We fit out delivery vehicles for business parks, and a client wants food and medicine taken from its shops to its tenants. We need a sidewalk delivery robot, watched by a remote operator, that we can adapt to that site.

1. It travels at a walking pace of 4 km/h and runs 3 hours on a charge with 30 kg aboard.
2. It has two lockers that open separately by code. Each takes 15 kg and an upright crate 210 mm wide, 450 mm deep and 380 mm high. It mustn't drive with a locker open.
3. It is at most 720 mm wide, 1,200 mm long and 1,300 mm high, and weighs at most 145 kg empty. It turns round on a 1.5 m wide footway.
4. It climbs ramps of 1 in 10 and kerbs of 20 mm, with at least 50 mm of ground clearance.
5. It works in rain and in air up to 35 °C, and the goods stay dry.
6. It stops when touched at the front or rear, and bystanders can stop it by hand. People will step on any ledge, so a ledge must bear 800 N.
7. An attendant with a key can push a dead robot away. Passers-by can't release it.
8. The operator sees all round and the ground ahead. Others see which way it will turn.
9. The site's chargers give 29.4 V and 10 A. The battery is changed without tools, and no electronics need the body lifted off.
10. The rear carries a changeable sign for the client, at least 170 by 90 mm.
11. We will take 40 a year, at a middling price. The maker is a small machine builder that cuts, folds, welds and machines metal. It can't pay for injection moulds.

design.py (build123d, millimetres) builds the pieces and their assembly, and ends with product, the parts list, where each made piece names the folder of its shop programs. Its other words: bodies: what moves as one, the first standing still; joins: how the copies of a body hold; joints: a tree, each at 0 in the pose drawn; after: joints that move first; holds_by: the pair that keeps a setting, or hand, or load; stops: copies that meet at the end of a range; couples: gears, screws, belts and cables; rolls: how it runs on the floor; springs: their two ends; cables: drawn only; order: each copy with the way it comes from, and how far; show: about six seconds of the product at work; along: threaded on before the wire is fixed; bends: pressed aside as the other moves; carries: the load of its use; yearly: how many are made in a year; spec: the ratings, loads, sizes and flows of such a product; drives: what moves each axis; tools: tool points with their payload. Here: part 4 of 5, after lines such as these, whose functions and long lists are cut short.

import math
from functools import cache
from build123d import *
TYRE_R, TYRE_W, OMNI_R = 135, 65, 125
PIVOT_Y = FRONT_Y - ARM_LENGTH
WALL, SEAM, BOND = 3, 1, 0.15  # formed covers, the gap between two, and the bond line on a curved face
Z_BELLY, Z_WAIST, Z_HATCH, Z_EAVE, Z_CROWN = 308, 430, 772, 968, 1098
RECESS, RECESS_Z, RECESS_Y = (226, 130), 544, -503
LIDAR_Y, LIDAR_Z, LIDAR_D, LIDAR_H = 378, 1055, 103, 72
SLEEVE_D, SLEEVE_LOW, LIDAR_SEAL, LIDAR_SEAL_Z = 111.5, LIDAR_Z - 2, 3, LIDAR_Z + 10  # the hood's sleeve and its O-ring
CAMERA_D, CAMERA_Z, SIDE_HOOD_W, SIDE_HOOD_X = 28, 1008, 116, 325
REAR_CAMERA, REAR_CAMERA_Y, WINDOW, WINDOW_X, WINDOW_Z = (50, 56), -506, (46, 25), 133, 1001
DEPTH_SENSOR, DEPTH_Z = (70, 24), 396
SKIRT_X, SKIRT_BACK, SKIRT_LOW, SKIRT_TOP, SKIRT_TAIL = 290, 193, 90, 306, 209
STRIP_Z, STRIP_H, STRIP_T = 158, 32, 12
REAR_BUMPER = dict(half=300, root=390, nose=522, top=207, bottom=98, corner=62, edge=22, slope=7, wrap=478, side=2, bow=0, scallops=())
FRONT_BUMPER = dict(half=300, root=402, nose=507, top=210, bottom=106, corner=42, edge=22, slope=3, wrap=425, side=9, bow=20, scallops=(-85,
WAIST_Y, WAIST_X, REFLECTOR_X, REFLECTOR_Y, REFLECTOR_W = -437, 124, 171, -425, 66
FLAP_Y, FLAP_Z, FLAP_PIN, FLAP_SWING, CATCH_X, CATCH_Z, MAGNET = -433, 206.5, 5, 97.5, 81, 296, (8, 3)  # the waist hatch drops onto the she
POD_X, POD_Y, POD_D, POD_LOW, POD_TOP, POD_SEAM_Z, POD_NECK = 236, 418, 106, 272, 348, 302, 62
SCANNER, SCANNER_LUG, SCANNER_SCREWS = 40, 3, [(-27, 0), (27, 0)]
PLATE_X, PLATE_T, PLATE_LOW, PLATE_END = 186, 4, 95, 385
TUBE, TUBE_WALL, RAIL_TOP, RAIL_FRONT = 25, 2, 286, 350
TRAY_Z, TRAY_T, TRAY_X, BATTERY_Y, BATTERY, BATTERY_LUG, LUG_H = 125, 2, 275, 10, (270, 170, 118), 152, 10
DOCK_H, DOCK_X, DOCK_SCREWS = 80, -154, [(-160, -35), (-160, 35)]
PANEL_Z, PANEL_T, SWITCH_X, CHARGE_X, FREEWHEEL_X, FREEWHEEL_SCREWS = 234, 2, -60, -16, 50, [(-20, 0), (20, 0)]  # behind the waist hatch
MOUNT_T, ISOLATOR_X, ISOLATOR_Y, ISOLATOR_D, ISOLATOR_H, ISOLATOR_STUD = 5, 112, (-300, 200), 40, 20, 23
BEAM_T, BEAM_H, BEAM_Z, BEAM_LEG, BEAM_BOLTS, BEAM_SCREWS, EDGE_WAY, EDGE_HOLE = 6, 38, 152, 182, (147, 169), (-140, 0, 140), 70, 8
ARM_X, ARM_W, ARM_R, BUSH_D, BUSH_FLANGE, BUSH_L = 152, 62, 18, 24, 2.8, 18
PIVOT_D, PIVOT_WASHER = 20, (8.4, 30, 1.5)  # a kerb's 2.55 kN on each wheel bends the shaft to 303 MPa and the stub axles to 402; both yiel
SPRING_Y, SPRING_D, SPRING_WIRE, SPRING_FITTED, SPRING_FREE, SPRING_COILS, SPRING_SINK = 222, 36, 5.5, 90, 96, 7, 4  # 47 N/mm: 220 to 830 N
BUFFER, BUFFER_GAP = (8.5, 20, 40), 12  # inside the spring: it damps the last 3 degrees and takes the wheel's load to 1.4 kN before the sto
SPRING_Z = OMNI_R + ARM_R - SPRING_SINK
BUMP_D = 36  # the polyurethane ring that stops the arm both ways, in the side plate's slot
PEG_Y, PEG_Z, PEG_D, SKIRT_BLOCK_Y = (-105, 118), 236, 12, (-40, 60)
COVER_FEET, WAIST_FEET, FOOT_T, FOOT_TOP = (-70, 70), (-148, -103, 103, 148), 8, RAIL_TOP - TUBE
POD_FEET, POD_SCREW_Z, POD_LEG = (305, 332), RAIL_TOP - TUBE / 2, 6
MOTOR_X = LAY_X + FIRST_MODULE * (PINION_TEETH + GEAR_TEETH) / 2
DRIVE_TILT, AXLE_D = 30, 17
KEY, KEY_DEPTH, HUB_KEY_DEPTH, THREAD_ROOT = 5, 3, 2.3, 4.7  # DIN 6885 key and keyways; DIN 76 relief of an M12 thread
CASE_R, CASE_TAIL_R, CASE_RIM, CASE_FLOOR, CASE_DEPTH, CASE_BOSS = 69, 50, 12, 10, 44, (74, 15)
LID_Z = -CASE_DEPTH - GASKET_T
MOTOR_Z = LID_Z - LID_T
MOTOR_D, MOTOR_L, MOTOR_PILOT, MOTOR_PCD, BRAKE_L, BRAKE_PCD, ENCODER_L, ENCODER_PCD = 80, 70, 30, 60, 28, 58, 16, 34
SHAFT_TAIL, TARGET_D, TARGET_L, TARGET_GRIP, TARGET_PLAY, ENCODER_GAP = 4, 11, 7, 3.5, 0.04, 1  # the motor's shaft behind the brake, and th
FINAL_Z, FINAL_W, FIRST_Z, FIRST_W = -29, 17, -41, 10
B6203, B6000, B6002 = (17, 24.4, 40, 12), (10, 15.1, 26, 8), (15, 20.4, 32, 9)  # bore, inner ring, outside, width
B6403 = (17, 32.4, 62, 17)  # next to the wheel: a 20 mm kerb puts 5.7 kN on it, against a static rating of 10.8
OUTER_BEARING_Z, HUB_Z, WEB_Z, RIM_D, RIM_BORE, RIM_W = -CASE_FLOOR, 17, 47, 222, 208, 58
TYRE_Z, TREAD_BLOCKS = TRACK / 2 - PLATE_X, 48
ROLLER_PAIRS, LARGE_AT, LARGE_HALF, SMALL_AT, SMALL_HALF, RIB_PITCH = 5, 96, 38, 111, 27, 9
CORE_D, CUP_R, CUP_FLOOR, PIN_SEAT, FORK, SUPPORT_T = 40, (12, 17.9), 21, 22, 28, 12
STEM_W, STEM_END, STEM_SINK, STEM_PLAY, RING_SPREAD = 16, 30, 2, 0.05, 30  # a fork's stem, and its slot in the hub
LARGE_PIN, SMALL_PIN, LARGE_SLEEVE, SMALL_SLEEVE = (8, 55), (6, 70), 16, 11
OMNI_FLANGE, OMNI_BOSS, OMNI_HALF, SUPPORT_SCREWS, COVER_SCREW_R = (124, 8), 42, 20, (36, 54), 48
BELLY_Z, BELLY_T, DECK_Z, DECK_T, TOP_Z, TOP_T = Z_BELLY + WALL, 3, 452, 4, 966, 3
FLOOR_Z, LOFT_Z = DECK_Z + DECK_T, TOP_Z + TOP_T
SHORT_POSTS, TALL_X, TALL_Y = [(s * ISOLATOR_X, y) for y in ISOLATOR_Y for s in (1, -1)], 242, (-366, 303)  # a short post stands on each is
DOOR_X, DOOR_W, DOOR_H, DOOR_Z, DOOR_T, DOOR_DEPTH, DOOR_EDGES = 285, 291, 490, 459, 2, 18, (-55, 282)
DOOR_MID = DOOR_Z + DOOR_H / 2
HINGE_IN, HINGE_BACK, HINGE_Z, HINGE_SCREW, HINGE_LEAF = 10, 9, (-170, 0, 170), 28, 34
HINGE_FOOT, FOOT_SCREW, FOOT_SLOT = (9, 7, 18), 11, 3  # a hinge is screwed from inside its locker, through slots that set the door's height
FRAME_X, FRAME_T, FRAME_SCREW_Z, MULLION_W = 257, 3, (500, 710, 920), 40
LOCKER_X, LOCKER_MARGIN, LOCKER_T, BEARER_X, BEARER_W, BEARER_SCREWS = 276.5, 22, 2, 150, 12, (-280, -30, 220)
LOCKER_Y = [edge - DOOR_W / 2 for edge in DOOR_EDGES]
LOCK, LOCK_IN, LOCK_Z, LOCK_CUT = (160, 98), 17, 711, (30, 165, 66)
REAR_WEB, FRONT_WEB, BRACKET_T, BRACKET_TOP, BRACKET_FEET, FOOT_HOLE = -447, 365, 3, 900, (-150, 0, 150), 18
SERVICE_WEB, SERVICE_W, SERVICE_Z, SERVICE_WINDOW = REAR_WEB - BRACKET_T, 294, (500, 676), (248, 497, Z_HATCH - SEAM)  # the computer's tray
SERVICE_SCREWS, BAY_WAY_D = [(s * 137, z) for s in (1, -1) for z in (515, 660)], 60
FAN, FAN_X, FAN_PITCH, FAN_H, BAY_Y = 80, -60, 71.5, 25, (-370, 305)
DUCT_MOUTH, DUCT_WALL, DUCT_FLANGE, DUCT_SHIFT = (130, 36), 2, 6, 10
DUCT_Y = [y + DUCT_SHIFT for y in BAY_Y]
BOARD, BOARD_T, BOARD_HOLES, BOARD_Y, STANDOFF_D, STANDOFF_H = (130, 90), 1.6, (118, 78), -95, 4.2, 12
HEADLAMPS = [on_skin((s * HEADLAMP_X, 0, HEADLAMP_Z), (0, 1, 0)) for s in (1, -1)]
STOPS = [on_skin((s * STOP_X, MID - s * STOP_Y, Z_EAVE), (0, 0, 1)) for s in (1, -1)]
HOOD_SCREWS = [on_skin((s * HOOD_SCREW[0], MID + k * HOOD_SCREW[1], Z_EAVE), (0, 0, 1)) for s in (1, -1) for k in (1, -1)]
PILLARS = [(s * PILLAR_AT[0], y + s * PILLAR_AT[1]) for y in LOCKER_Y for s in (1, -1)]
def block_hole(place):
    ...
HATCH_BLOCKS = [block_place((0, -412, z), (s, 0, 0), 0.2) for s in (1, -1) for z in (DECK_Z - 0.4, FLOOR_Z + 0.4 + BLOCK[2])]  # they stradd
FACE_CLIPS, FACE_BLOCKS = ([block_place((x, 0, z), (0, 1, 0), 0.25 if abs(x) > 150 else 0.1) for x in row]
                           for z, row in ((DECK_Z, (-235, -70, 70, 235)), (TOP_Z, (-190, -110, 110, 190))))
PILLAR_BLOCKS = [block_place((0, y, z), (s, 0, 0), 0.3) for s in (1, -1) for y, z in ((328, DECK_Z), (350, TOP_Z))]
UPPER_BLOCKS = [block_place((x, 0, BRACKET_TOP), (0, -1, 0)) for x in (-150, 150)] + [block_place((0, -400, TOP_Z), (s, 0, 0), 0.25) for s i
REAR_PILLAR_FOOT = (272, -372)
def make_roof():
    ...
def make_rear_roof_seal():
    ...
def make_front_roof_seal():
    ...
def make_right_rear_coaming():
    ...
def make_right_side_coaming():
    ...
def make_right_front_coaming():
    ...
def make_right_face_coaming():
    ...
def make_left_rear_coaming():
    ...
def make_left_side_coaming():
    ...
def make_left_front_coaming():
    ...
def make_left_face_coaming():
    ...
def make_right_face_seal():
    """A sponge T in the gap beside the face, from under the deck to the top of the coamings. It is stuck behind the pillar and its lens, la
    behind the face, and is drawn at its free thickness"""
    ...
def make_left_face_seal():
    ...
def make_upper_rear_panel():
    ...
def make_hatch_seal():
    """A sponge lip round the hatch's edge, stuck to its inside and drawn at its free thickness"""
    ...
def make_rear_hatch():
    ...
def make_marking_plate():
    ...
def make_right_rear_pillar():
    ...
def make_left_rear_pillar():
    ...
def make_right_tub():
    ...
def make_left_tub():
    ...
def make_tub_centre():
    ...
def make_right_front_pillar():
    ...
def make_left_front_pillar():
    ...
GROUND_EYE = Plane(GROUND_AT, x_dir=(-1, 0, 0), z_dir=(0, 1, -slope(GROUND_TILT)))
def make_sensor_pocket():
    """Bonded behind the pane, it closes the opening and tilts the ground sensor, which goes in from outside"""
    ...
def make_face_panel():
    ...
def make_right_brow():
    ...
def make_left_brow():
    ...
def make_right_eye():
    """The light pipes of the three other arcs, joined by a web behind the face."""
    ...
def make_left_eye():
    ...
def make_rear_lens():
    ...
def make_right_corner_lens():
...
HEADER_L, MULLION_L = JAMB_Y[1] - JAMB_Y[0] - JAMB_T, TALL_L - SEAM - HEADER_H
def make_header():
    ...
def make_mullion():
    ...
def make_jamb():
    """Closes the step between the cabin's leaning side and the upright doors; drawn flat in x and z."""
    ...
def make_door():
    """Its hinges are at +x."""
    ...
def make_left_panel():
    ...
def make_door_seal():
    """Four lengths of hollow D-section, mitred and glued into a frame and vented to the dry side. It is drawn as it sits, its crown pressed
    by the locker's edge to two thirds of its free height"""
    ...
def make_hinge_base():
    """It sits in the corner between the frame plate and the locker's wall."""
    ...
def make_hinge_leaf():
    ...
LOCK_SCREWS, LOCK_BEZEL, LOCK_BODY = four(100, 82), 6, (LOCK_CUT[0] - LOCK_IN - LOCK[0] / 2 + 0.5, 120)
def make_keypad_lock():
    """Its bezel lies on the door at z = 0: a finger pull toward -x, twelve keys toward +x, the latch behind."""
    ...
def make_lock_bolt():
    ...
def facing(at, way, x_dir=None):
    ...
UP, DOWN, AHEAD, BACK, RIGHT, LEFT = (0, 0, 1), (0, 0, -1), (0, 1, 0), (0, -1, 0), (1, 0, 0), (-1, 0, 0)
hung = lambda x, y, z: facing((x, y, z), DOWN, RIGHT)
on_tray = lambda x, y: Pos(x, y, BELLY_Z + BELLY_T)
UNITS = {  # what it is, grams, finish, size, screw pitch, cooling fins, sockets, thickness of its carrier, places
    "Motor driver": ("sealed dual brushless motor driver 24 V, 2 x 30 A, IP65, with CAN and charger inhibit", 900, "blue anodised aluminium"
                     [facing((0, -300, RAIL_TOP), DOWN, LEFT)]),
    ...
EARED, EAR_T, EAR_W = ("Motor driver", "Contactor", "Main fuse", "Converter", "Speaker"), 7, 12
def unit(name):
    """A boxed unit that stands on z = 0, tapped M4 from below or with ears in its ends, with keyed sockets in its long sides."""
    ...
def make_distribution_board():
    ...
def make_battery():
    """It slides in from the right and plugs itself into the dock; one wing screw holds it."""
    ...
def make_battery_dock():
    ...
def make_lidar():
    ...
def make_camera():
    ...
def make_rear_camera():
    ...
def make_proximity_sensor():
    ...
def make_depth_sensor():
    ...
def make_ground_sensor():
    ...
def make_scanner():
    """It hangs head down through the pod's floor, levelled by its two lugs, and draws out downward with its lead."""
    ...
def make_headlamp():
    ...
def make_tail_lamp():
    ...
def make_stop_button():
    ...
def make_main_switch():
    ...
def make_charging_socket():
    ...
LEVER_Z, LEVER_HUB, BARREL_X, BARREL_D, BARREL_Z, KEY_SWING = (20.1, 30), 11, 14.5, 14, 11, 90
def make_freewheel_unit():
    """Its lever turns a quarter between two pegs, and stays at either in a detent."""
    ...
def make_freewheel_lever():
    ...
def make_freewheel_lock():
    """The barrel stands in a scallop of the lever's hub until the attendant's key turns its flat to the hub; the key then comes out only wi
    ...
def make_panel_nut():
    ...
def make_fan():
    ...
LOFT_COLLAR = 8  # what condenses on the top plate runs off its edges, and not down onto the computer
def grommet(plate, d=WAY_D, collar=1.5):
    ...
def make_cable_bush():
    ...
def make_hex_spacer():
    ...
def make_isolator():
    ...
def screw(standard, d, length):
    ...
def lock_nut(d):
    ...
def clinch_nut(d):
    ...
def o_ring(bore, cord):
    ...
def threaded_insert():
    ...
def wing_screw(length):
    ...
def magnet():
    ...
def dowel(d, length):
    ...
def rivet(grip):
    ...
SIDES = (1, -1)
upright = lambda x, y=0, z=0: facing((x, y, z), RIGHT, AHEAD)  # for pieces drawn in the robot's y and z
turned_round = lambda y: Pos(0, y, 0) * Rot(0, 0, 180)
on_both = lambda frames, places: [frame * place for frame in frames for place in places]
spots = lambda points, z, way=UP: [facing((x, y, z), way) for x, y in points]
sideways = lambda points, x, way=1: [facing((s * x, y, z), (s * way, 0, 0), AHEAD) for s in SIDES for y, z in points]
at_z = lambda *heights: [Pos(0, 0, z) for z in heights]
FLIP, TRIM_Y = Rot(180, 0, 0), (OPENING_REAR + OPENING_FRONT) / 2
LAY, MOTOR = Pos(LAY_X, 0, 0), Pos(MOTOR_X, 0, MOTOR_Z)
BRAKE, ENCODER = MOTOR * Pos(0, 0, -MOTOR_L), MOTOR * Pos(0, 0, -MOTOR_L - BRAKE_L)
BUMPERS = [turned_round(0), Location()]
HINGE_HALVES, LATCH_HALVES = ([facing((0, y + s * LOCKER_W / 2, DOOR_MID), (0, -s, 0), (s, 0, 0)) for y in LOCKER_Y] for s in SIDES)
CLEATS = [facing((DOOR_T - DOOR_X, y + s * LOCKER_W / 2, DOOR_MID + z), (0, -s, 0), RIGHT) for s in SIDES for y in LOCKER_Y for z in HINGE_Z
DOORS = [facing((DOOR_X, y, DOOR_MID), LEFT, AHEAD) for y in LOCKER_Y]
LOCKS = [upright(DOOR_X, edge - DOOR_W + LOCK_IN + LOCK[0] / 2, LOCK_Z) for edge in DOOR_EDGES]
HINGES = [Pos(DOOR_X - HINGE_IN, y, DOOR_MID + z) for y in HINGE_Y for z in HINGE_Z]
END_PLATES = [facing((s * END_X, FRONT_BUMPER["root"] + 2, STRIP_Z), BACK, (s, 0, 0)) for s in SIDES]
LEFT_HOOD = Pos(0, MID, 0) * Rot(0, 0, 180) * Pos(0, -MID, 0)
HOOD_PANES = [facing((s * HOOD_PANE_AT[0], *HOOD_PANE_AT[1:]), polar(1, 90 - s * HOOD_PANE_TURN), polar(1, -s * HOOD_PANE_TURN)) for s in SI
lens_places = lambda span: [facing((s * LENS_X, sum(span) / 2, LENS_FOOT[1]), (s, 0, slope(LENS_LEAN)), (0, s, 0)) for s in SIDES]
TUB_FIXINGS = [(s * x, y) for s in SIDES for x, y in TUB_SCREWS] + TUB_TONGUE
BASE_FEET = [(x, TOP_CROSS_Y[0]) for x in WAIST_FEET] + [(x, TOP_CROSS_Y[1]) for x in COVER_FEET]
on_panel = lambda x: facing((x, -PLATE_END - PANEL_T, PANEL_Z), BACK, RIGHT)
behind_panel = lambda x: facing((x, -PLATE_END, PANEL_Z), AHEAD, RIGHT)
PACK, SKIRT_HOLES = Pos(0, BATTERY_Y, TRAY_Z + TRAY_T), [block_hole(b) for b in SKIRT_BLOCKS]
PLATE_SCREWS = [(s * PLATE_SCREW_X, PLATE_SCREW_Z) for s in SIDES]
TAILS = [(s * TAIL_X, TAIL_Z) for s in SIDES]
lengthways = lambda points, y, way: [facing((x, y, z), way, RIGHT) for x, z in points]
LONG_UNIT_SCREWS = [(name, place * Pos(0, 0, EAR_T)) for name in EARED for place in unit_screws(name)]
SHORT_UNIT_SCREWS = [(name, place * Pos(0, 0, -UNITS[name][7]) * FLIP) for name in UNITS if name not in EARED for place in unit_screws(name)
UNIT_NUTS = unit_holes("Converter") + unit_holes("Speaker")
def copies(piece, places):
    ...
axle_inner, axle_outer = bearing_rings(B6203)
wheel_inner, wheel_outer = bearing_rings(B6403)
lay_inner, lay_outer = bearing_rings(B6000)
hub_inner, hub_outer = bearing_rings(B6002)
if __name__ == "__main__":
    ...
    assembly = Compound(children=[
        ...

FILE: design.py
        *copies(make_cable_bush(), [turn * facing((EDGE_WAY, b["nose"] - WALL, STRIP_Z), BACK) for turn, b in zip(BUMPERS, (REAR_BUMPER, FRONT_BUMPER))]),  # Cable bush
        *copies(screw("ISO7380", 8, 25), sideways(BEAM_HOLES, PLATE_X + PLATE_T)),  # Beam bolt
        *copies(lock_nut(8), sideways(BEAM_HOLES, PLATE_X - 0.1 - BEAM_T, -1)),  # Beam nut
        *copies(make_gear_case(), DRIVES),  # Gear case
        *copies(make_gear_lid(), DRIVES),  # Gear lid
        *copies(make_case_gasket(), on_both(DRIVES, at_z(LID_Z))),  # Case gasket
        *copies(dowel(*DOWEL), on_both(DRIVES, spots(CASE_DOWELS, -CASE_DEPTH - DOWEL[1] / 2))),  # Case dowel
        *copies(screw("ISO4762", 5, 25), on_both(DRIVES, spots(CASE_SCREWS, MOTOR_Z, DOWN))),  # Case screw
        *copies(screw("ISO7380", 6, 16), on_both(DRIVES, spots(MOUNT_SCREWS, PLATE_T))),  # Drive screw
        *copies(wheel_inner, on_both(DRIVES, at_z(OUTER_BEARING_Z))),  # Wheel bearing inner
        *copies(wheel_outer, on_both(DRIVES, at_z(OUTER_BEARING_Z))),  # Wheel bearing outer
        *copies(axle_inner, on_both(DRIVES, at_z(INNER_BEARING_Z))),  # Axle bearing inner
        *copies(axle_outer, on_both(DRIVES, at_z(INNER_BEARING_Z))),  # Axle bearing outer
        *copies(lay_inner, on_both(DRIVES, [LAY * at for at in at_z(*LAY_BEARINGS_Z[::-1])])),  # Lay bearing inner
        *copies(lay_outer, on_both(DRIVES, [LAY * at for at in at_z(*LAY_BEARINGS_Z[::-1])])),  # Lay bearing outer
        *copies(make_shaft_seal(), on_both(DRIVES, at_z(SEAL_Z))),  # Shaft seal
        *copies(make_axle(), DRIVES),  # Axle
        *copies(parallel_key(AXLE_KEYS[0][1]), on_both(DRIVES, [Pos(AXLE_D / 2 - KEY_DEPTH, 0, AXLE_KEYS[0][0])])),  # Gear key
        *copies(parallel_key(AXLE_KEYS[1][1]), on_both(DRIVES, [Pos(AXLE_D / 2 - KEY_DEPTH, 0, AXLE_KEYS[1][0])])),  # Wheel key
        *copies(make_final_gear(), DRIVES),  # Final gear
        *copies(make_gear_spacer(), on_both(DRIVES, at_z(FINAL_Z + FINAL_W))),  # Gear spacer
        *copies(make_seal_sleeve(), on_both(DRIVES, at_z(OUTER_BEARING_Z + B6403[3]))),  # Seal sleeve
        *copies(make_layshaft(), on_both(DRIVES, [LAY])),  # Layshaft
        *copies(parallel_key(LAY_KEY[1]), on_both(DRIVES, [LAY * Pos(LAY_SEAT / 2 - KEY_DEPTH, 0, LAY_KEY[0])])),  # Lay key
        *copies(make_first_gear(), on_both(DRIVES, [LAY])),  # First gear
        *copies(make_motor(), on_both(DRIVES, [MOTOR])),  # Motor
        *copies(make_motor_rotor(), on_both(DRIVES, [MOTOR])),  # Motor rotor
        *copies(screw("ISO4762", 5, 20), on_both(DRIVES, spots(MOTOR_SCREWS, LID_Z - MOTOR_SINK[1]))),  # Motor screw
        *copies(make_motor_pinion(), on_both(DRIVES, [Pos(MOTOR_X, 0, 0)])),  # Motor pinion
        *copies(dowel(*PINION_PIN), on_both(DRIVES, [facing((MOTOR_X - PINION_PIN[1] / 2, 0, PINION_PIN_Z), RIGHT)])),  # Pinion pin
        *copies(make_brake(), on_both(DRIVES, [BRAKE])),  # Brake
        *copies(make_brake_disc(), on_both(DRIVES, [BRAKE])),  # Brake disc
        *copies(make_brake_lever(), on_both(DRIVES, [BRAKE])),  # Brake lever
        *copies(screw("ISO4762", 4, 35), on_both(DRIVES, [BRAKE * at for at in spots(BRAKE_SCREWS, -BRAKE_L, DOWN)])),  # Brake screw
        *copies(make_shaft_magnet(), on_both(DRIVES, [ENCODER * Pos(0, 0, -SHAFT_TAIL)])),  # Shaft magnet
        *copies(make_encoder(), on_both(DRIVES, [ENCODER])),  # Encoder
        *copies(screw("ISO4762", 3, 10), on_both(DRIVES, [ENCODER * at for at in spots(ENCODER_SCREWS, -4, DOWN)])),  # Encoder screw
        *copies(make_rim(), DRIVES),  # Rim
        *copies(make_tyre(), on_both(DRIVES, at_z(TYRE_Z))),  # Tyre
        *copies(plain_tube(13, 24, 2.5), on_both(DRIVES, at_z(NUT_Z))),  # Wheel washer
        *copies(lock_nut(12), on_both(DRIVES, at_z(NUT_Z + 2.5))),  # Wheel nut
        *copies(make_wheel_cap(), on_both(DRIVES, at_z(RIM_OUT))),  # Wheel cap
        *copies(make_front_arm(), [upright(s * ARM_X, PIVOT_Y, OMNI_R) for s in SIDES]),  # Front arm
        *copies(make_pivot_bush(), [facing((s * ARM_X + k * ARM_W / 2, PIVOT_Y, OMNI_R), (k, 0, 0)) for s in SIDES for k in SIDES]),  # Pivot bush
        upright(0, PIVOT_Y, OMNI_R) * make_pivot_shaft(),  # Pivot shaft-1
        upright(-PIVOT_SPACER_HALF, PIVOT_Y, OMNI_R) * make_pivot_spacer(),  # Pivot spacer-1
        *copies(plain_tube(*PIVOT_WASHER), sideways([(PIVOT_Y, OMNI_R)], PIVOT_HALF)),  # Pivot washer
        *copies(screw("ISO7380", 8, 16), sideways([(PIVOT_Y, OMNI_R)], PIVOT_HALF + PIVOT_WASHER[2])),  # Pivot screw
        *copies(make_spring(), [Pos(s * ARM_X, SPRING_Y, SPRING_Z) for s in SIDES]),  # Spring
        *copies(make_spring_seat(), [Pos(s * ARM_X, SPRING_Y, RAIL_TOP) for s in SIDES]),  # Spring seat
        *copies(plain_tube(*BUFFER), [Pos(s * ARM_X, SPRING_Y, SPRING_Z + BUFFER_GAP) for s in SIDES]),  # Spring buffer
        *copies(screw("ISO4762", 8, 20), [Pos(s * ARM_X, SPRING_Y, RAIL_TOP + MOUNT_T) for s in SIDES]),  # Seat screw
        *copies(make_stub_axle(), OMNIS),  # Stub axle
        *copies(make_axle_spacer(), on_both(OMNIS, at_z(ARM_OUT))),  # Axle spacer
        *copies(plain_tube(20, BUMP_D, 10), on_both(OMNIS, at_z(ARM_OUT))),  # Bump ring
        *copies(make_hub_spacer(), on_both(OMNIS, at_z(B6002[3] - OMNI_HALF))),  # Hub spacer
        *copies(plain_tube(13, 24, 2.5), on_both(OMNIS, [Pos(0, 0, ARM_IN) * FLIP])),  # Stub washer
        *copies(lock_nut(12), on_both(OMNIS, [Pos(0, 0, ARM_IN - 2.5) * FLIP])),  # Stub nut
        *copies(hub_inner, on_both(OMNIS, at_z(OMNI_HALF - B6002[3], -OMNI_HALF))),  # Hub bearing inner
        *copies(hub_outer, on_both(OMNIS, at_z(OMNI_HALF - B6002[3], -OMNI_HALF))),  # Hub bearing outer
        *copies(make_omni_hub(), OMNIS),  # Omni hub
        *copies(make_roller_support(), on_both(OMNIS, SUPPORT_PLACES)),  # Roller support
        *copies(screw("ISO4762", 5, 20), on_both(OMNIS, spots(HUB_SCREWS, FLANGE_Z[0], DOWN))),  # Support screw
        *copies(make_large_roller(), on_both(OMNIS, LARGE_PLACES)),  # Large roller
        *copies(make_large_core(), on_both(OMNIS, LARGE_PLACES)),  # Large core
        *copies(make_large_sleeve(), on_both(OMNIS, [at * Pos(0, 0, ROLLER_PLAY - PIN_SEAT) for at in LARGE_PLACES])),  # Large sleeve
        *copies(dowel(*LARGE_PIN), on_both(OMNIS, [at * Pos(0, 0, -LARGE_PIN[1] / 2) for at in LARGE_PLACES])),  # Large pin
        *copies(make_small_roller(), on_both(OMNIS, SMALL_PLACES)),  # Small roller
        *copies(make_small_sleeve(), on_both(OMNIS, [at * Pos(0, 0, ROLLER_PLAY - FORK) for at in SMALL_PLACES])),  # Small sleeve
        *copies(dowel(*SMALL_PIN), on_both(OMNIS, [at * Pos(0, 0, -SMALL_PIN[1] / 2) for at in SMALL_PLACES])),  # Small pin
        *copies(make_omni_cover(), OMNIS),  # Omni cover
        *copies(screw("TAPPING", 3.5, 19), on_both(OMNIS, spots(OMNI_COVER_SCREWS, FLANGE_Z[0], DOWN))),  # Omni cover screw
        PACK * make_battery(),  # Battery-1
        PACK * make_battery_dock(),  # Battery dock-1
        *copies(screw("ISO4762", 6, 12), [hung(x, BATTERY_Y + y, TRAY_Z) for x, y in DOCK_SCREWS]),  # Dock screw
        PACK * Pos(BATTERY_LUG, 0, LUG_H) * wing_screw(16),  # Battery screw-1
        on_panel(SWITCH_X) * make_main_switch(),  # Main switch-1
        on_panel(CHARGE_X) * make_charging_socket(),  # Charging socket-1
        on_panel(FREEWHEEL_X) * make_freewheel_unit(),  # Freewheel unit-1
        on_panel(FREEWHEEL_X) * make_freewheel_lever(),  # Freewheel lever-1
        on_panel(FREEWHEEL_X + BARREL_X) * make_freewheel_lock(),  # Freewheel lock-1
        *copies(screw("ISO7380", 4, 10), [behind_panel(FREEWHEEL_X + x) for x, _ in FREEWHEEL_SCREWS]),  # Freewheel screw
        *copies(make_panel_nut(), [behind_panel(SWITCH_X)] + [stop.location * Pos(0, 0, -WALL - 0.1) * FLIP for stop in STOPS] + [behind_panel(CHARGE_X)]),  # Panel nut
        BUMPERS[0] * make_rear_bumper(),  # Rear bumper-1
        BUMPERS[1] * make_front_bumper(),  # Front bumper-1
        BUMPERS[0] * make_rear_safety_edge(),  # Rear safety edge-1
        BUMPERS[1] * make_front_safety_edge(),  # Front safety edge-1
        BUMPERS[0] * make_rear_edge_carrier(),  # Rear edge carrier-1
        BUMPERS[1] * make_front_edge_carrier(),  # Front edge carrier-1
        *copies(screw("ISO7380", 5, 14), [turn * facing((x, b["nose"] - WALL - BEAM_T, STRIP_Z), BACK) for turn, b in zip(BUMPERS, (REAR_BUMPER, FRONT_BUMPER)) for x in BEAM_SCREWS]),  # Bumper screw
        *copies(make_bumper_end_block(), [Location(), Pos(0, 0, 2 * STRIP_Z) * Rot(0, 180, 0)]),  # Bumper end block
        *copies(make_bumper_end_plate(), END_PLATES),  # Bumper end plate
        *copies(screw("TAPPING", 4.8, 16), on_both(END_PLATES, spots(END_SCREWS, 2))),  # End plate screw
        Location() * make_right_skirt(),  # Right skirt-1
        Location() * make_left_skirt(),  # Left skirt-1
        *copies(make_skirt_peg(), [facing((s * (skirt_x(PEG_Z, WALL) - 0.05), y, PEG_Z), UP, (-s, 0, 0)) for s in SIDES for y in PEG_Y]),  # Skirt peg
        *copies(make_skirt_block(), SKIRT_BLOCKS),  # Skirt block
        *copies(threaded_insert(), spots(SKIRT_HOLES, TRAY_Z + TRAY_T, DOWN)),  # Skirt insert
        *copies(wing_screw(16), [hung(x, y, TRAY_Z) for x, y in SKIRT_HOLES]),  # Skirt screw
        Location() * make_waist_hatch(),  # Waist hatch-1
        Location() * make_right_waist_corner(),  # Right waist corner-1
        Location() * make_left_waist_corner(),  # Left waist corner-1
        *copies(magnet(), [facing((s * CATCH_X, CATCH_Y, CATCH_Z), way) for way in (BACK, AHEAD) for s in SIDES]),  # Hatch magnet
        *copies(make_reflector(), [Pos(s * REFLECTOR_X, REFLECTOR_Y, SKIRT_TAIL - 2) for s in SIDES]),  # Reflector
        Location() * make_front_cover(),  # Front cover-1
        *copies(screw("TAPPING", 4.8, 16), spots(BASE_FEET, FOOT_TOP - FOOT_T, DOWN)),  # Base cover screw
        Location() * make_right_pod(),  # Right pod-1
        Location() * make_left_pod(),  # Left pod-1
        *copies(screw("TAPPING", 4.8, 19), sideways([(y, POD_SCREW_Z) for y in POD_FEET], PLATE_X + PLATE_T + POD_LEG)),  # Pod screw
        *copies(make_scanner(), [Pos(s * POD_X, POD_Y, POD_LOW) for s in SIDES]),  # Scanner
        *copies(screw("TAPPING", 3.5, 13), [hung(s * POD_X + x, POD_Y + y, POD_LOW) for s in SIDES for x, y in SCANNER_SCREWS]),  # Scanner screw
        *copies(make_isolator(), spots(SHORT_POSTS, RAIL_TOP + MOUNT_T)),  # Isolator
        *copies(screw("ISO4762", 8, 12), spots(SHORT_POSTS, RAIL_TOP, DOWN)),  # Isolator screw
        Pos(0, 0, BELLY_Z) * make_belly_tray(),  # Belly tray-1
        *copies(make_short_post(), spots(SHORT_POSTS, BELLY_Z + BELLY_T)),  # Short post
        *copies(make_tall_post(), spots(TALL_POSTS, FLOOR_Z)),  # Tall post

        *copies(screw("ISO7380", 8, 20), spots(SHORT_POSTS, FLOOR_Z) + spots(TALL_POSTS, DECK_Z, DOWN) + spots(TALL_POSTS, LOFT_Z)),  # Post screw
        Pos(0, 0, DECK_Z) * make_deck(),  # Deck-1
        Pos(0, 0, TOP_Z) * make_top_plate(),  # Top plate-1
        *copies(grommet(BELLY_T), spots(BELLY_WAYS, BELLY_Z)),  # Grommet
        *copies(grommet(TOP_T, collar=LOFT_COLLAR), spots(LOFT_WAYS, TOP_Z)),  # Loft grommet
        *copies(grommet(DECK_T), spots(WAYS, DECK_Z)),  # Deck grommet
        *copies(clinch_nut(5), spots(TUB_FIXINGS, BELLY_Z + BELLY_T) + spots(FOOT_HOLES, FLOOR_Z + BRACKET_T) + spots(HEAD_HOLES, TOP_Z - BRACKET_T, DOWN) + lengthways(SERVICE_SCREWS, REAR_WEB + BRACKET_T, AHEAD) + [hung(BATTERY_LUG, BATTERY_Y, TRAY_Z)]),  # Clinch nut
        *copies(screw("ISO7380", 5, 10), spots(TUB_FIXINGS, Z_BELLY, DOWN) + spots(FOOT_HOLES, DECK_Z, DOWN) + spots(HEAD_HOLES, LOFT_Z) + lengthways(SERVICE_SCREWS, SERVICE_WEB, BACK)),  # Panel screw
        Location() * make_right_tub(),  # Right tub-1
        Location() * make_left_tub(),  # Left tub-1
        Location() * make_tub_centre(),  # Tub centre-1
        facing((0, -493, DEPTH_Z), BACK, RIGHT) * make_depth_sensor(),  # Depth sensor-1
        *copies(plain_tube(3, STANDOFF_D, STANDOFF_H), spots(BOARD_SCREWS, BELLY_Z)),  # Board standoff
        Pos(0, BOARD_Y, BELLY_Z + STANDOFF_H) * make_distribution_board(),  # Distribution board-1
        *copies(screw("ISO7380", 3, 8), spots(BOARD_SCREWS, BELLY_Z + STANDOFF_H + BOARD_T)),  # Board screw
        *copies(unit("Motor driver"), UNITS["Motor driver"][8]),  # Motor driver
        *copies(unit("Contactor"), UNITS["Contactor"][8]),  # Contactor
        *copies(unit("Main fuse"), UNITS["Main fuse"][8]),  # Main fuse
        *copies(unit("Converter"), UNITS["Converter"][8]),  # Converter
        *copies(unit("Safety controller"), UNITS["Safety controller"][8]),  # Safety controller
        *copies(unit("Inertial sensor"), UNITS["Inertial sensor"][8]),  # Inertial sensor
        *copies(unit("Computer"), UNITS["Computer"][8]),  # Computer
        *copies(unit("Network switch"), UNITS["Network switch"][8]),  # Network switch
        *copies(unit("Router"), UNITS["Router"][8]),  # Router
        *copies(unit("Speaker"), UNITS["Speaker"][8]),  # Speaker
        *copies(unit("Stop receiver"), UNITS["Stop receiver"][8]),  # Stop receiver
        *copies(unit("Brow lamp"), UNITS["Brow lamp"][8]),  # Brow lamp
        *copies(unit("Aerial"), UNITS["Aerial"][8]),  # Aerial
        *copies(unit("Status lamp"), UNITS["Status lamp"][8]),  # Status lamp
        *copies(screw("ISO7380", 4, 12), [at for _, at in LONG_UNIT_SCREWS]),  # Long unit screw
        *copies(clinch_nut(4), spots(UNIT_NUTS, BELLY_Z, DOWN)),  # Unit nut
        *copies(screw("ISO7380", 4, 10), [at for _, at in SHORT_UNIT_SCREWS]),  # Unit screw
        *copies(make_fan(), spots(FANS, FLOOR_Z)),  # Fan
        *copies(make_duct(), [on_tray(0, y) for y in DUCT_Y]),  # Duct
        *copies(screw("ISO7380", 4, 40), spots(FAN_HOLES, FLOOR_Z + FAN_H)),  # Fan screw
        *copies(lock_nut(4), [hung(x, y, DECK_Z - DUCT_FLANGE / 2) for x, y in FAN_HOLES]),  # Fan nut
        REAR_BRACKET * make_rear_bracket(),  # Rear bracket-1
        FRONT_BRACKET * make_front_bracket(),  # Front bracket-1
        SERVICE_TRAY * make_service_tray(),  # Service tray-1
        *copies(grommet(BRACKET_T, BAY_WAY_D), on_both([REAR_BRACKET], spots(REAR_WAYS, 0)) + on_both([FRONT_BRACKET], spots(FRONT_WAYS, 0))),  # Bay grommet
        *copies(make_sill(), [Pos(0, TRIM_Y, 0), turned_round(TRIM_Y)]),  # Sill
        *copies(make_eave(), [Pos(0, TRIM_Y, 0), turned_round(TRIM_Y)]),  # Eave
        *copies(rivet(DECK_T + 3), spots(RIVETS, FLOOR_Z)),  # Sill rivet
        *copies(rivet(TOP_T + 3), spots(RIVETS, LOFT_Z + 3)),  # Eave rivet
        *copies(make_locker_half(), HINGE_HALVES),  # Locker half
        *copies(make_latch_half(), LATCH_HALVES),  # Latch half
        *copies(grommet(LOCKER_T, LEAD_HOLE), on_both(HINGE_HALVES, [Pos(*LEAD_WAY)])),  # Locker grommet
        *copies(make_bearer(), [Pos(s * BEARER_X, 0, FLOOR_Z) for s in SIDES]),  # Bearer
        *copies(screw("ISO4762", 5, 16), spots(BEARER_HOLES, DECK_Z, DOWN)),  # Bearer screw
        *copies(make_frame_plate(), [upright(FRAME_X), upright(-FACE_X)]),  # Frame plate
        *copies(make_header(), [Pos(s * (FACE_X + DOOR_X) / 2, TRIM_Y, HEADER_Z) * Rot(0, 0, 90) for s in SIDES]),  # Header
        facing(((FACE_X + DOOR_X) / 2, DOOR_EDGES[0] + 4 + MULLION_W / 2, FLOOR_Z + SEAM / 2 + MULLION_L / 2), RIGHT, UP) * make_mullion(),  # Mullion-1
        *copies(make_jamb(), [facing((0, y + JAMB_T * (s > 0), 0), (0, -s, 0), (s, 0, 0)) for s in SIDES for y in JAMB_Y]),  # Jamb
        upright(-DOOR_X, TRIM_Y, FLOOR_Z + MULLION_L / 2 + 0.2) * make_left_panel(),  # Left panel-1
        *copies(make_panel_cleat(), CLEATS),  # Panel cleat
        *copies(screw("ISO7380", 5, 12), on_both(CLEATS, [Pos(CLEAT_SCREW, 0, LOCKER_T)])),  # Cleat screw
        *copies(make_slot_nut(), sideways(FRAME_SCREWS, TALL_X + SLOT[1][0])),  # Slot nut
        *copies(plain_tube(5.3, 10, 1), sideways(FRAME_SCREWS, FACE_X)),  # Frame washer
        *copies(screw("ISO7380", 5, 12), sideways(FRAME_SCREWS, FACE_X + 1)),  # Frame screw
        *copies(make_door(), DOORS),  # Door
        *copies(make_door_seal(), on_both(DOORS, at_z(DOOR_T)) + [upright(DOOR_T - DOOR_X, y, DOOR_MID) for y in LOCKER_Y]),  # Door seal
        *copies(make_strike_box(), on_both(LATCH_HALVES, [Pos(-BOLT_X, LOCK_Z - DOOR_MID, -BOND)])),  # Strike box
        *copies(magnet(), on_both(LATCH_HALVES, [Pos(-BOLT_X, LOCK_Z - DOOR_MID + DOOR_MAGNET_Z, -BOND - MAGNET[1])])),  # Door magnet
        *copies(make_hinge_base(), HINGES),  # Hinge base
        *copies(make_hinge_leaf(), HINGES),  # Hinge leaf
        *copies(screw("ISO7380", 3, 8), on_both(HINGES, [facing((0, HINGE_BACK, s * HINGE_SCREW), AHEAD) for s in SIDES])),  # Hinge screw
        *copies(screw("ISO7380", 4, 8), on_both(HINGE_HALVES, [Pos(FOOT_SCREW_X, z + s * FOOT_SCREW, LOCKER_T) for z in HINGE_Z for s in SIDES])),  # Door screw
        *copies(make_keypad_lock(), LOCKS),  # Keypad lock
        *copies(make_lock_bolt(), LOCKS),  # Lock bolt
        *copies(screw("ISO7380", 3, 6), on_both(LOCKS, spots(LOCK_SCREWS, -DOOR_T, DOWN))),  # Lock screw
        *copies(make_cover_block(), HATCH_BLOCKS + FACE_BLOCKS + PILLAR_BLOCKS + UPPER_BLOCKS),  # Cover block
        *copies(make_face_clip(), FACE_CLIPS),  # Face clip
        *copies(screw("TAPPING", 4.8, 19), spots([block_hole(b) for b in DECK_BLOCKS] + [(s * REAR_PILLAR_FOOT[0], REAR_PILLAR_FOOT[1]) for s in SIDES], FLOOR_Z)),  # Deck screw
        *copies(screw("TAPPING", 4.8, 19), spots(map(block_hole, TOP_BLOCKS), LOFT_Z) + spots(map(block_hole, UPPER_BLOCKS[:2]), BRACKET_TOP + BRACKET_T)),  # Top screw
        Location() * make_rear_hatch(),  # Rear hatch-1
        Location() * make_hatch_seal(),  # Hatch seal-1
        facing((0, RECESS_Y, RECESS_Z), BACK, RIGHT) * make_marking_plate(),  # Marking plate-1
        *copies(make_hex_spacer(), lengthways(PLATE_SCREWS, SERVICE_WEB, BACK)),  # Hatch spacer
        *copies(screw("ISO7380", 4, 12), lengthways(PLATE_SCREWS, REAR_WEB, AHEAD) + lengthways(PLATE_SCREWS, RECESS_Y - 1, BACK)),  # Plate screw
        Location() * make_right_rear_pillar(),  # Right rear pillar-1
        Location() * make_left_rear_pillar(),  # Left rear pillar-1
        Location() * make_upper_rear_panel(),  # Upper rear panel-1
        *copies(make_tail_lamp(), lengthways(TAILS, REAR_WEB, BACK)),  # Tail lamp
        *copies(screw("ISO7380", 5, 12), lengthways(TAILS, REAR_WEB + BRACKET_T, AHEAD)),  # Tail lamp screw
        Location() * make_rear_lens(),  # Rear lens-1
        Location() * make_right_corner_lens(),  # Right corner lens-1
        Location() * make_left_corner_lens(),  # Left corner lens-1
        Location() * make_right_amber_lens(),  # Right amber lens-1
        Location() * make_left_amber_lens(),  # Left amber lens-1
        Location() * make_right_indicator(),  # Right indicator-1
        Location() * make_left_indicator(),  # Left indicator-1
        *copies(make_long_side_lens(), lens_places(SIDE_LENSES[0])),  # Long side lens
        *copies(make_short_side_lens(), lens_places(SIDE_LENSES[1])),  # Short side lens
        Location() * make_right_front_lens(),  # Right front lens-1
        Location() * make_left_front_lens(),  # Left front lens-1
        Location() * make_right_front_indicator(),  # Right front indicator-1
        Location() * make_left_front_indicator(),  # Left front indicator-1
        Location() * make_right_front_pillar(),  # Right front pillar-1
        Location() * make_left_front_pillar(),  # Left front pillar-1
        Location() * make_right_face_seal(),  # Right face seal-1
        Location() * make_left_face_seal(),  # Left face seal-1
        Location() * make_face_panel(),  # Face panel-1
        Location() * make_sensor_pocket(),  # Sensor pocket-1
        GROUND_EYE.location * make_ground_sensor(),  # Ground sensor-1
        Location() * make_right_brow(),  # Right brow-1
        Location() * make_left_brow(),  # Left brow-1
        Location() * make_right_eye(),  # Right eye-1
        Location() * make_left_eye(),  # Left eye-1
        *copies(make_headlamp(), [at.location for at in HEADLAMPS]),  # Headlamp
        Pos(0, LIDAR_Y, LOFT_Z) * make_lidar_mast(),  # Lidar mast-1
        Pos(0, LIDAR_Y, LIDAR_Z) * make_lidar(),  # Lidar-1
        *copies(dowel(*MAST_DOWEL), [Pos(x, LIDAR_Y + y, z - MAST_DOWEL[1] / 2) for at, z in ((FOOT_DOWELS, LOFT_Z), (HEAD_DOWELS, LIDAR_Z)) for x, y in at]),  # Mast dowel
        Pos(0, LIDAR_Y, LIDAR_SEAL_Z) * o_ring(LIDAR_D, LIDAR_SEAL),  # Lidar seal-1
        hung(0, LIDAR_Y, TOP_Z) * screw("ISO4762", 6.35, LIDAR_SCREW),  # Lidar screw-1
        Location() * make_right_rear_coaming(),  # Right rear coaming-1
        Location() * make_left_rear_coaming(),  # Left rear coaming-1
        Location() * make_right_side_coaming(),  # Right side coaming-1
        Location() * make_left_side_coaming(),  # Left side coaming-1
        Location() * make_right_front_coaming(),  # Right front coaming-1
        Location() * make_left_front_coaming(),  # Left front coaming-1
        Location() * make_right_face_coaming(),  # Right face coaming-1
        Location() * make_left_face_coaming(),  # Left face coaming-1
        Location() * make_roof(),  # Roof-1
        Location() * make_rear_roof_seal(),  # Rear roof seal-1
        Location() * make_front_roof_seal(),  # Front roof seal-1
        *copies(make_roof_pillar(), spots(PILLARS, LOCKER_TOP)),  # Roof pillar
        *copies(screw("TAPPING", 4.8, 19), spots(PILLARS, LOCKER_TOP - LOCKER_T, DOWN)),  # Roof screw
        Location() * make_sensor_cover(),  # Sensor cover-1
        Location() * make_lidar_hood(),  # Lidar hood-1
        Location() * make_side_hood(),  # Side hood-1
        Location() * make_left_side_hood(),  # Left side hood-1
        *copies(make_hood_pane(), HOOD_PANES),  # Hood pane
        *copies(screw("TAPPING", 4.8, 13), [at.location * Pos(0, 0, -WALL - 0.2) * FLIP for at in HOOD_SCREWS]),  # Hood screw
        *copies(make_camera(), [SIDE_CAMERA.location, LEFT_HOOD * SIDE_CAMERA.location, FRONT_CAMERA.location]),  # Camera
        facing((0, REAR_CAMERA_Y, CAMERA_Z), BACK, RIGHT) * make_rear_camera(),  # Rear camera-1
        facing((WINDOW_X, -493, WINDOW_Z), BACK, RIGHT) * make_proximity_sensor(),  # Proximity sensor-1
        *copies(make_stop_button(), [stop.location for stop in STOPS]),  # Stop button
    ])


# ================================================================ the product
def made(material, finish, *names):
    return {name: {"folder": name.lower().replace(" ", "_").replace("-", "_"), "material": material, "finish": finish} for name in names}


def standard(size, *names, finish="stainless steel"):
    return {name: {"bought": size, "finish": finish} for name in names}


def bought(what, grams, finish, threads=(), **more):
    return {"bought": what, "grams": grams, "finish": finish, **({"threads": list(threads)} if threads else {}), **more}


def thread(d, start, end, male=False, pitch=None):
    return {"male": male, "d": d, "pitch": pitch or {3: 0.5, 4: 0.7, 5: 0.8, 6: 1, 8: 1.25, 12: 1.75}[d], "from": list(start), "to": list(end)}


def tapped(d, points, z0, z1, **more):
    return [thread(d, (x, y, z0), (x, y, z1), **more) for x, y in points]


def no(name, *numbers):
    return [f"{name}-{n}" for n in numbers]


def first(name, count, after=0):
    return no(name, *range(after + 1, after + count + 1))


def of_side(k, *kinds):
    """The copies on side k (0 right, 1 left) of kinds given as a name, or as (name, copies a side)."""
    return [c for kind in kinds for name, n in [kind if isinstance(kind, tuple) else (kind, 1)] for c in first(name, n, k * n)]


def put(names, way=None, travel=60, **more):
    names = [names] if isinstance(names, str) else names
    return {"put": names, **({"from": [round(v, 4) for v in way], "travel": travel} if way else {}), **more}


def group(name, *steps):
    return {"group": name, "steps": list(steps)}


def way_of(place, local=UP):
    return tuple((place * Pos(*local)).position - place.position)


def point(place, *local):
    return [round(v, 2) for v in (place * Pos(*(local or (0, 0, 0)))).position]


def against(way):
    return tuple(-v for v in way)


def screws_of(*names):
    return [f"{kind}-{k + 1}" for kind, listed in (("Long unit screw", LONG_UNIT_SCREWS), ("Unit screw", SHORT_UNIT_SCREWS))
            for k, (name, _) in enumerate(listed) if name in names]


def fit_units(way, *names, travel=90):
    """Boxed units go onto their carrier from one side, and their screws from the other; those with ears are screwed from their own side."""
    return [put([c for name in names for c in first(name, len(UNITS[name][8]))], way, travel),
            put(screws_of(*names), way, 70) if names[0] in EARED else put(screws_of(*names), against(way), 30)]


HANDS = ("right", "left")
DOOR_PARTS = ("Door", "Door seal", ("Hinge leaf", 3), ("Hinge screw", 6), "Keypad lock", ("Lock screw", 4))
DOORS_OPEN = {c: [DOOR_W, 0, 0] for k in (0, 1) for c in of_side(k, *DOOR_PARTS, "Lock bolt")}
LOCKERS, SIDE_HOODS = first("Locker half", 2) + first("Latch half", 2), ["Side hood-1", "Left side hood-1"]
WHITE, PAINTED, COATED, SMOKED, BLACK = "#f1f1ee plastic", "#f1f1ee paint", "#f1f1ee paint", "#24272b plastic", "black paint"
MOTOR_NAME = "sealed brushless motor 24 V 200 W, IP65, 0.9 N m at 2100 rpm, with Hall sensors and cross-drilled shaft"
BRAKE_NAME = "sealed spring-applied brake 24 V 8 W, IP65, 1.2 N m, with cable release"
FREEWHEEL_NAME = "key-locked twin-cable freewheel lever with detents and sealed 24 V switch"
HINGE_NAME, LOCK_NAME = "concealed hinge with 100 degree stop", "keypad locker latch with 12 V 6 W servo, RS-485, door and bolt contacts and inside release"
EDGES = [(which, f"pressure-sensitive safety edge 24 V, 32 x 12, {length} long, with 3 mm of give after it switches, on a formed carrier with three M5 nuts", b)
         for which, length, b in (("Rear", 680, REAR_BUMPER), ("Front", 740, FRONT_BUMPER))]
PANEL_THREAD = [thread(22, (0, 0, 0), (0, 0, -18), True, 1.5)]


def drive_steps(k):
    out, hand = (SIDES[k], 0, 0), HANDS[k]
    inward, key_way, one = against(out), way_of(DRIVES[k], RIGHT), lambda *kinds: of_side(k, *kinds)
    bearing = lambda kind, n: no(f"{kind} bearing inner", 2 * k + n) + no(f"{kind} bearing outer", 2 * k + n)
    return [
        group(f"{hand} drive", put(one("Gear case")), put(one("Wheel bearing inner", "Wheel bearing outer"), inward), put(one("Shaft seal"), out), put(one(("Case dowel", 2)), inward),
              group(f"{hand} gears", put(one("Axle")), put(one("Gear key"), key_way, 20), put(one("Final gear"), out, 110), put(one("Gear spacer"), out, 110),
                    put(one("Axle bearing inner", "Axle bearing outer"), inward, 30),
                    group(f"{hand} lay", put(one("Layshaft")), put(one("Lay key"), key_way, 20), put(one("First gear"), inward, 40),
                          put(bearing("Lay", 1), out, 30), put(bearing("Lay", 2), inward, 30)),
                    put(f"@{hand} lay", key_way, 60)),
              put(f"@{hand} gears", inward, 130), put(one("Case gasket"), inward, 30),
              group(f"{hand} lid", put(one("Gear lid")),
                    group(f"{hand} motor", put(one("Motor", "Motor rotor")), put(one("Motor pinion"), out, 40), put(one("Pinion pin"), key_way, 45),
                          put(one("Brake", "Brake disc", "Brake lever"), inward, 50), put(one(("Brake screw", 3)), inward), put(one("Shaft magnet"), inward, 30),
                          put(one("Encoder"), inward, 30), put(one(("Encoder screw", 2)), inward, 30)),
                    put(f"@{hand} motor", inward), put(one(("Motor screw", 4)), out)),
              put(f"@{hand} lid", inward), put(one(("Case screw", 8)), inward, 150), put(one("Seal sleeve"), out, 70), put(one("Wheel key"), key_way, 20)),
        put(f"@{hand} drive", DOWN, 260), put(one(("Drive screw", 4)), out),
    ]


def rear_wheel_steps(k):
    out, hand, one = (SIDES[k], 0, 0), HANDS[k], lambda *kinds: of_side(k, *kinds)
    return [group(f"{hand} tyre", put(one("Rim")), put(one("Tyre"), out, 80)), put(f"@{hand} tyre", out, 100), put(one("Wheel washer"), out, 80),
            put(one("Wheel nut"), out, 80), put(one("Wheel cap"), out, 40)]


def omni_steps(k):
    """The forks lie drawn out in their slots while the barrels are laid between them; a band then draws them in to the slots' ends."""
    out, hand, wheel, one = (SIDES[k], 0, 0), HANDS[k], OMNIS[k], lambda *kinds: of_side(k, *kinds)
    bearing = lambda n: no("Hub bearing inner", 2 * k + n) + no("Hub bearing outer", 2 * k + n)
    steps, spread = [put(one("Omni hub")), put(bearing(1), out), put(one("Hub spacer"), against(out)), put(bearing(2), against(out))], {}
    for j, place in enumerate(SUPPORT_PLACES):
        n, fork = k * ROLLER_PAIRS + j + 1, wheel * place
        small = no("Small sleeve", n) + no("Small roller", n)
        steps += [group(f"fork {n}", put(no("Roller support", n)), group(f"small roller {n}", put(small[0]), put(small[1], way_of(fork, AHEAD))),
                        put(f"@small roller {n}", way_of(fork, RIGHT), 40), put(no("Small pin", n), way_of(fork, AHEAD), 80)),
                  put(f"@fork {n}", out, 70)]
        spread |= {c: [round(RING_SPREAD * v, 2) for v in way_of(fork, RIGHT)] for c in no("Roller support", n) + no("Small pin", n) + small}
    for j, place in enumerate(LARGE_PLACES):
        n, along = k * ROLLER_PAIRS + j + 1, way_of(wheel * place)
        steps += [group(f"barrel {n}", put(no("Large core", n)), *[put(no(f"Large {what}", n), along, 90) for what in ("roller", "sleeve", "pin")]),
                  put(f"@barrel {n}", out, 70, aside=spread)]
    steps += [put(one(("Support screw", 10)), against(out)), put(one("Stub axle"), out, 190), put(one("Omni cover"), out),
              put(one(("Omni cover screw", 5)), against(out)),
              put(one("Axle spacer"), against(out), 140), put(one("Bump ring"), against(out), 110)]
    return [group(f"{hand} omni", *steps), put(f"@{hand} omni", out, 130), put(one("Stub washer"), against(out), 40), put(one("Stub nut"), against(out), 40)]


def door_steps(k):
    """A door goes on with its hinges, after the frame: in service its six screws are reached in the mouth of the open locker."""
    hinges = [put(no("Hinge base", n) + no("Hinge leaf", n), LEFT, 40) for n in range(3 * k + 1, 3 * k + 4)]
    return [group(f"door {k + 1}", put(no("Door", k + 1)), put(no("Door seal", k + 1), LEFT, 40), *hinges, put(first("Hinge screw", 6, 6 * k), AHEAD, 30)),
            put(f"@door {k + 1}", RIGHT), {"put": first("Door screw", 6, 6 * k), "path": [[0, -60, 0], [-600, 0, 0]]}]


BLOCKS = {"Rear hatch-1": first("Cover block", 4), "Face panel-1": first("Cover block", 4, 4) + first("Face clip", 4),
          "Right front pillar-1": no("Cover block", 9, 10), "Left front pillar-1": no("Cover block", 11, 12), "Upper rear panel-1": first("Cover block", 4, 12),
          "Right skirt-1": no("Skirt block", 1, 2) + no("Skirt peg", 1, 2), "Left skirt-1": no("Skirt block", 3, 4) + no("Skirt peg", 3, 4)}

CABIN_STEPS = [
    # the deck, with lockers, doors and both electronics bays
    put("Deck-1"), put(first("Sill", 2), DOWN), put(first("Sill rivet", 6), UP), put(first("Deck grommet", 2), UP), put(first("Fan", 2), UP),
    put(first("Duct", 2), DOWN, 150), *[{"put": first("Fan nut", 8)[k::2], "path": [[0, 0, -6], [0, -s * 50, 0], [0, 0, -150]]} for k, s in enumerate(SIDES)],
    put(first("Fan screw", 8), UP),
    put(first("Short post", 4), DOWN), put(first("Post screw", 4), UP), put(first("Tall post", 4), UP), put(first("Post screw", 4, 4), DOWN),
    put(first("Slot nut", 12), UP, 520),
    group("lockers", put("Bearer-1"), put(first("Locker half", 2), UP), put(first("Latch half", 2), UP, 480), put("Bearer-2", DOWN),
          put(first("Locker grommet", 2), BACK, 20)), put("@lockers", UP, 540), put(first("Bearer screw", 6), DOWN),
    group("rear bay", put("Rear bracket-1"), put(first("Clinch nut", 3, 8), UP, 20), put(first("Clinch nut", 4, 16) + ["Bay grommet-1"], AHEAD, 20),
          put(first("Tail lamp", 2), BACK),
          put(first("Tail lamp screw", 2), AHEAD), *fit_units(AHEAD, "Router")), put("@rear bay", BACK, 120),
    group("front bay", put("Front bracket-1"), put(first("Clinch nut", 3, 11), UP, 20), put(first("Clinch nut", 2, 14), DOWN, 20),
          put(first("Bay grommet", 3, 1), AHEAD, 20),
          *fit_units(AHEAD, "Stop receiver", "Brow lamp")), put("@front bay", AHEAD, 120),
    put(first("Panel screw", 6, 8), DOWN),
    group("door frame", put("Frame plate-1"), put("Header-1", RIGHT), put("Mullion-1", RIGHT), put(no("Jamb", 1, 2), RIGHT), put(first("Strike box", 2), RIGHT),
          put(first("Door magnet", 2), AHEAD, 20)),
    put("@door frame", RIGHT, 80), put(first("Frame washer", 6), RIGHT), put(first("Frame screw", 6), RIGHT), *door_steps(0), *door_steps(1),
    *[{"put": no("Keypad lock", n) + no("Lock bolt", n), "path": [[0, 12, 0], [60, 0, 0]]} for n in (1, 2)], put(first("Lock screw", 8), LEFT, 600),
    group("left frame", put("Frame plate-2"), put("Header-2", LEFT), put(no("Jamb", 3, 4), LEFT)),
    put("@left frame", LEFT, 80), put(first("Frame washer", 6, 6), LEFT), put(first("Frame screw", 6, 6), LEFT),
    # the belly, with the low-voltage electrics: the isolators' studs clamp it to the short posts
    group("belly", put("Belly tray-1"), put(first("Clinch nut", 8), UP), put(first("Board standoff", 4) + first("Unit nut", 6), DOWN), put(first("Grommet", 2), UP),
          *fit_units(UP, "Converter", "Speaker"), *fit_units(UP, "Safety controller", "Inertial sensor"), put("Distribution board-1", UP), put(first("Board screw", 4), UP),
          group("tail", put("Tub centre-1"), put("Depth sensor-1", BACK)), put("@tail", DOWN, 170), put(no("Panel screw", 7, 8), DOWN)),
    put("@belly", DOWN, 160), put(first("Isolator", 4), DOWN),
    # covers of the cabin, the roof last
    put("Right rear pillar-1", RIGHT), put("Left rear pillar-1", LEFT),
    *[step for s, hand in zip(SIDES, ("Right", "Left")) for step in (
        group(f"{hand} pillar", put(f"{hand} front pillar-1"), put(BLOCKS[f"{hand} front pillar-1"], (-s, 0, 0))), put(f"@{hand} pillar", (s, 0.5, 0), 80))],
    put(first("Deck screw", 4), UP, 620),

    group("top", put("Top plate-1"), put(first("Eave", 2), UP), put(first("Eave rivet", 6), UP), put(first("Loft grommet", 2), UP),
          put(["Long side lens-1", "Short side lens-1"], RIGHT), put(["Long side lens-2", "Short side lens-2"], LEFT),
          *fit_units(UP, "Aerial"), *fit_units(DOWN, "Status lamp"),
          group("mast", put("Lidar mast-1"), put(no("Mast dowel", 1, 2), DOWN), put(no("Mast dowel", 3, 4), UP)), put("@mast", UP), put("Lidar-1", UP),
          put("Lidar screw-1", DOWN, 120)),
    {"put": ["@top"], "path": [[0, 0, 10], [0, -12, 0], [0, 0, 120]]}, put(first("Post screw", 4, 8) + no("Panel screw", 15, 16), UP),
    # the face opens the front bay: four screws under the roof hold it, and its foot clips onto the deck
    group("face", put("Face panel-1"), put(BLOCKS["Face panel-1"] + ["Sensor pocket-1"], BACK, 130),
          put("Right face coaming-1", BACK, 130), put("Left face coaming-1", BACK, 130), put("Ground sensor-1", tuple(GROUND_EYE.z_dir)), put(["Right brow-1", "Left brow-1"], AHEAD, 70),
          put(["Right eye-1", "Left eye-1"], BACK, 100), *[put(no("Headlamp", k + 1), tuple(at.z_dir)) for k, at in enumerate(HEADLAMPS)]),
    *[step for s, hand in zip(SIDES, ("Right", "Left")) for step in (
        group(f"{hand} front lamp", put(f"{hand} front lens-1"), put(f"{hand} front indicator-1", (-s, 0, 0))), put(f"@{hand} front lamp", (-s * 0.05, 0, 1), 80),
        put(f"{hand} front coaming-1", (-s, 0, 0), 80), put(f"{hand} side coaming-1", (-s, 0, 0)), put(f"{hand} face seal-1", (-s * 0.3, 1, 0)))],
    put("@face", AHEAD, 130),
    group("tail light", put("Upper rear panel-1"), put(BLOCKS["Upper rear panel-1"][:2], AHEAD, 170), put("Cover block-15", LEFT), put("Cover block-16", RIGHT),
          put("Right corner lens-1", (-0.05, 0.05, 1), 100), put("Left corner lens-1", (0.05, 0.05, 1), 100),
          put(["Right amber lens-1", "Left amber lens-1"], BACK, 100), put("Rear lens-1", BACK),
          put(["Right indicator-1", "Left indicator-1"], AHEAD, 100), put("Right rear coaming-1", AHEAD, 170), put("Left rear coaming-1", AHEAD, 170)),
    put("@tail light", BACK, 180), put(no("Top screw", 1, 2, 3, 4, 9, 10), UP, 140),
    *[{"put": no("Top screw", 5 + k, 7 + k), "path": [[0, 0, 24], [-s * 20, 0, 0], [0, 0, 120]]} for k, s in enumerate(SIDES)],
    group("roof", put("Roof-1"), put(first("Roof pillar", 4), DOWN, 140), put("Sensor cover-1", DOWN, 170), put("Rear roof seal-1", DOWN, 170), put("Front roof seal-1", DOWN, 170),
          put(["Rear camera-1", "Proximity sensor-1"], BACK),
          put("Lidar hood-1", UP, 200), put("Lidar seal-1", DOWN, 120), put("Camera-3", AHEAD),
          put(SIDE_HOODS, UP, 130), *[put(no("Hood pane", k + 1), way_of(at), 30) for k, at in enumerate(HOOD_PANES)],
          *[put(first("Hood screw", 2, k), tuple(-HOOD_SCREWS[k].z_dir), 40) for k in (0, 2)],
          put("Camera-1", tuple(SIDE_CAMERA.z_dir)), put("Camera-2", way_of(LEFT_HOOD * SIDE_CAMERA.location)),
          *[step for k, stop in enumerate(STOPS) for step in (put(no("Stop button", k + 1), tuple(stop.z_dir)),
              put(no("Panel nut", k + 2), tuple(-stop.z_dir)))]),
    put("@roof", UP, 240),
    # the roof is screwed down from inside the lockers: through the open left side now, through the doors in service
    {"put": first("Roof screw", 4), "path": [[0, 0, -60], [-450, 0, 0]]},
    # the left panel is screwed from inside too, with the doors out of the way, so that it opens only from a locker that is unlocked
    group("left side", put("Left panel-1"), put(first("Panel cleat", 12), RIGHT), put(no("Door seal", 3, 4), RIGHT)), put("@left side", LEFT),
    *[{"put": first("Cleat screw", 6, 6 * k), "path": [[0, -s * 60, 0], [600, 0, 0]], "aside": DOORS_OPEN} for k, s in enumerate(SIDES)],
]

ORDER = [
    # the chassis is welded in a jig
    put("Top rail-1"), put(["Rear cross tube-1", "Front cross tube-1"], LEFT), put("Top rail-2", LEFT), put("Side plate-1", RIGHT),
    put(first("Low cross tube", 4), LEFT), put("Side plate-2", LEFT),
    put("Battery tray-1", RIGHT, 500), put(["Rear mount plate-1", "Front mount plate-1", *first("Step tube", 2)], UP), put("Service panel-1", BACK),
    *[put(of_side(k, "Rear corner rib", "Front corner rib"), (s, 0, 0), 130) for k, s in enumerate(SIDES)],
    put("Clinch nut-21", DOWN, 20),
    *drive_steps(0), *drive_steps(1),
    put("Bumper beam-1", BACK, 200), put("Bumper beam-2", AHEAD, 200), put("Cable bush-1", AHEAD, 20), put("Cable bush-2", BACK, 20),
    *[step for k, s in enumerate(SIDES) for step in (
        put(of_side(k, ("Beam bolt", 4)), (s, 0, 0)), {"put": of_side(k, ("Beam nut", 4)), "path": [[-s * 40, 0, 0], [0, -25, 0], [0, 0, -120]]},
        put(of_side(k, "Spring seat"), DOWN, 260), put(of_side(k, "Seat screw"), UP), put(of_side(k, "Spring buffer"), DOWN, 120),
        put(of_side(k, "Spring"), DOWN, 200),
        group(f"{HANDS[k]} arm", put(of_side(k, "Front arm")), put(no("Pivot bush", 2 * k + 1), RIGHT), put(no("Pivot bush", 2 * k + 2), LEFT)),
        put(f"@{HANDS[k]} arm", DOWN, 120))],
    put("Pivot spacer-1", DOWN, 120), put("Pivot shaft-1", RIGHT, 480),
    *[step for k, s in enumerate(SIDES) for step in (put(of_side(k, "Pivot washer"), (s, 0, 0)), put(of_side(k, "Pivot screw"), (s, 0, 0)),
        *rear_wheel_steps(k), *omni_steps(k))],
    put(["Main switch-1", "Charging socket-1"], BACK), put(["Freewheel unit-1", "Freewheel lever-1", "Freewheel lock-1"], BACK),
    {"put": no("Panel nut", 1, 4), "path": [[0, 42, 0], [0, 0, -60], [0, -30, 0], [0, 0, -120]]},
    {"put": first("Freewheel screw", 2), "path": [[0, 20, 0], [0, 0, -180]]}, put("Battery dock-1", LEFT, 150), put(first("Dock screw", 2), DOWN),
    # covers of the base
    put("Rear bumper-1", BACK, 160), put(["Rear safety edge-1", "Rear edge carrier-1"], BACK), {"put": first("Bumper screw", 3), "path": [[0, 150, 0], [0, 0, -140]]},
    group("front bumper", put("Front bumper-1"), put(first("Bumper end block", 2), BACK)), put("@front bumper", AHEAD, 140),
    put(["Front safety edge-1", "Front edge carrier-1"], AHEAD, 120), {"put": first("Bumper screw", 3, 3), "path": [[0, -116, 0], [0, 0, -140]]},
    *[{"put": no("Bumper end plate", k + 1), "path": [[0, -12, 0], [s * 130, 0, 0]]} for k, s in enumerate(SIDES)], put(first("End plate screw", 4), BACK, 30),
    group("cabin", *CABIN_STEPS), put("@cabin", UP, 100), put(first("Isolator screw", 4), DOWN, 260),
    # what comes off for service goes on after the cabin: the power units, the base's covers, the battery, the tubs, the undertray, the computer's tray and the rear hatch
    {"put": ["Motor driver-1"], "path": [[0, 0, -110], [0, 27, 0], [0, 0, -150]]}, put(screws_of("Motor driver"), DOWN, 70),
    *fit_units(DOWN, "Contactor", "Main fuse", travel=260),
    group("waist", put("Waist hatch-1"), put(no("Hatch magnet", 1, 2), AHEAD, 20),
          *[step for k, (s, hand) in enumerate(zip(SIDES, ("Right", "Left"))) for step in (
              group(f"{hand} corner", put(f"{hand} waist corner-1"), put(no("Hatch magnet", k + 3), BACK, 20), put(no("Reflector", k + 1), BACK)),
              put(f"@{hand} corner", (s, 0, 0), 40))]),
    put("@waist", BACK, 180), put("Front cover-1", AHEAD, 200), put(first("Base cover screw", 6), DOWN, 200),
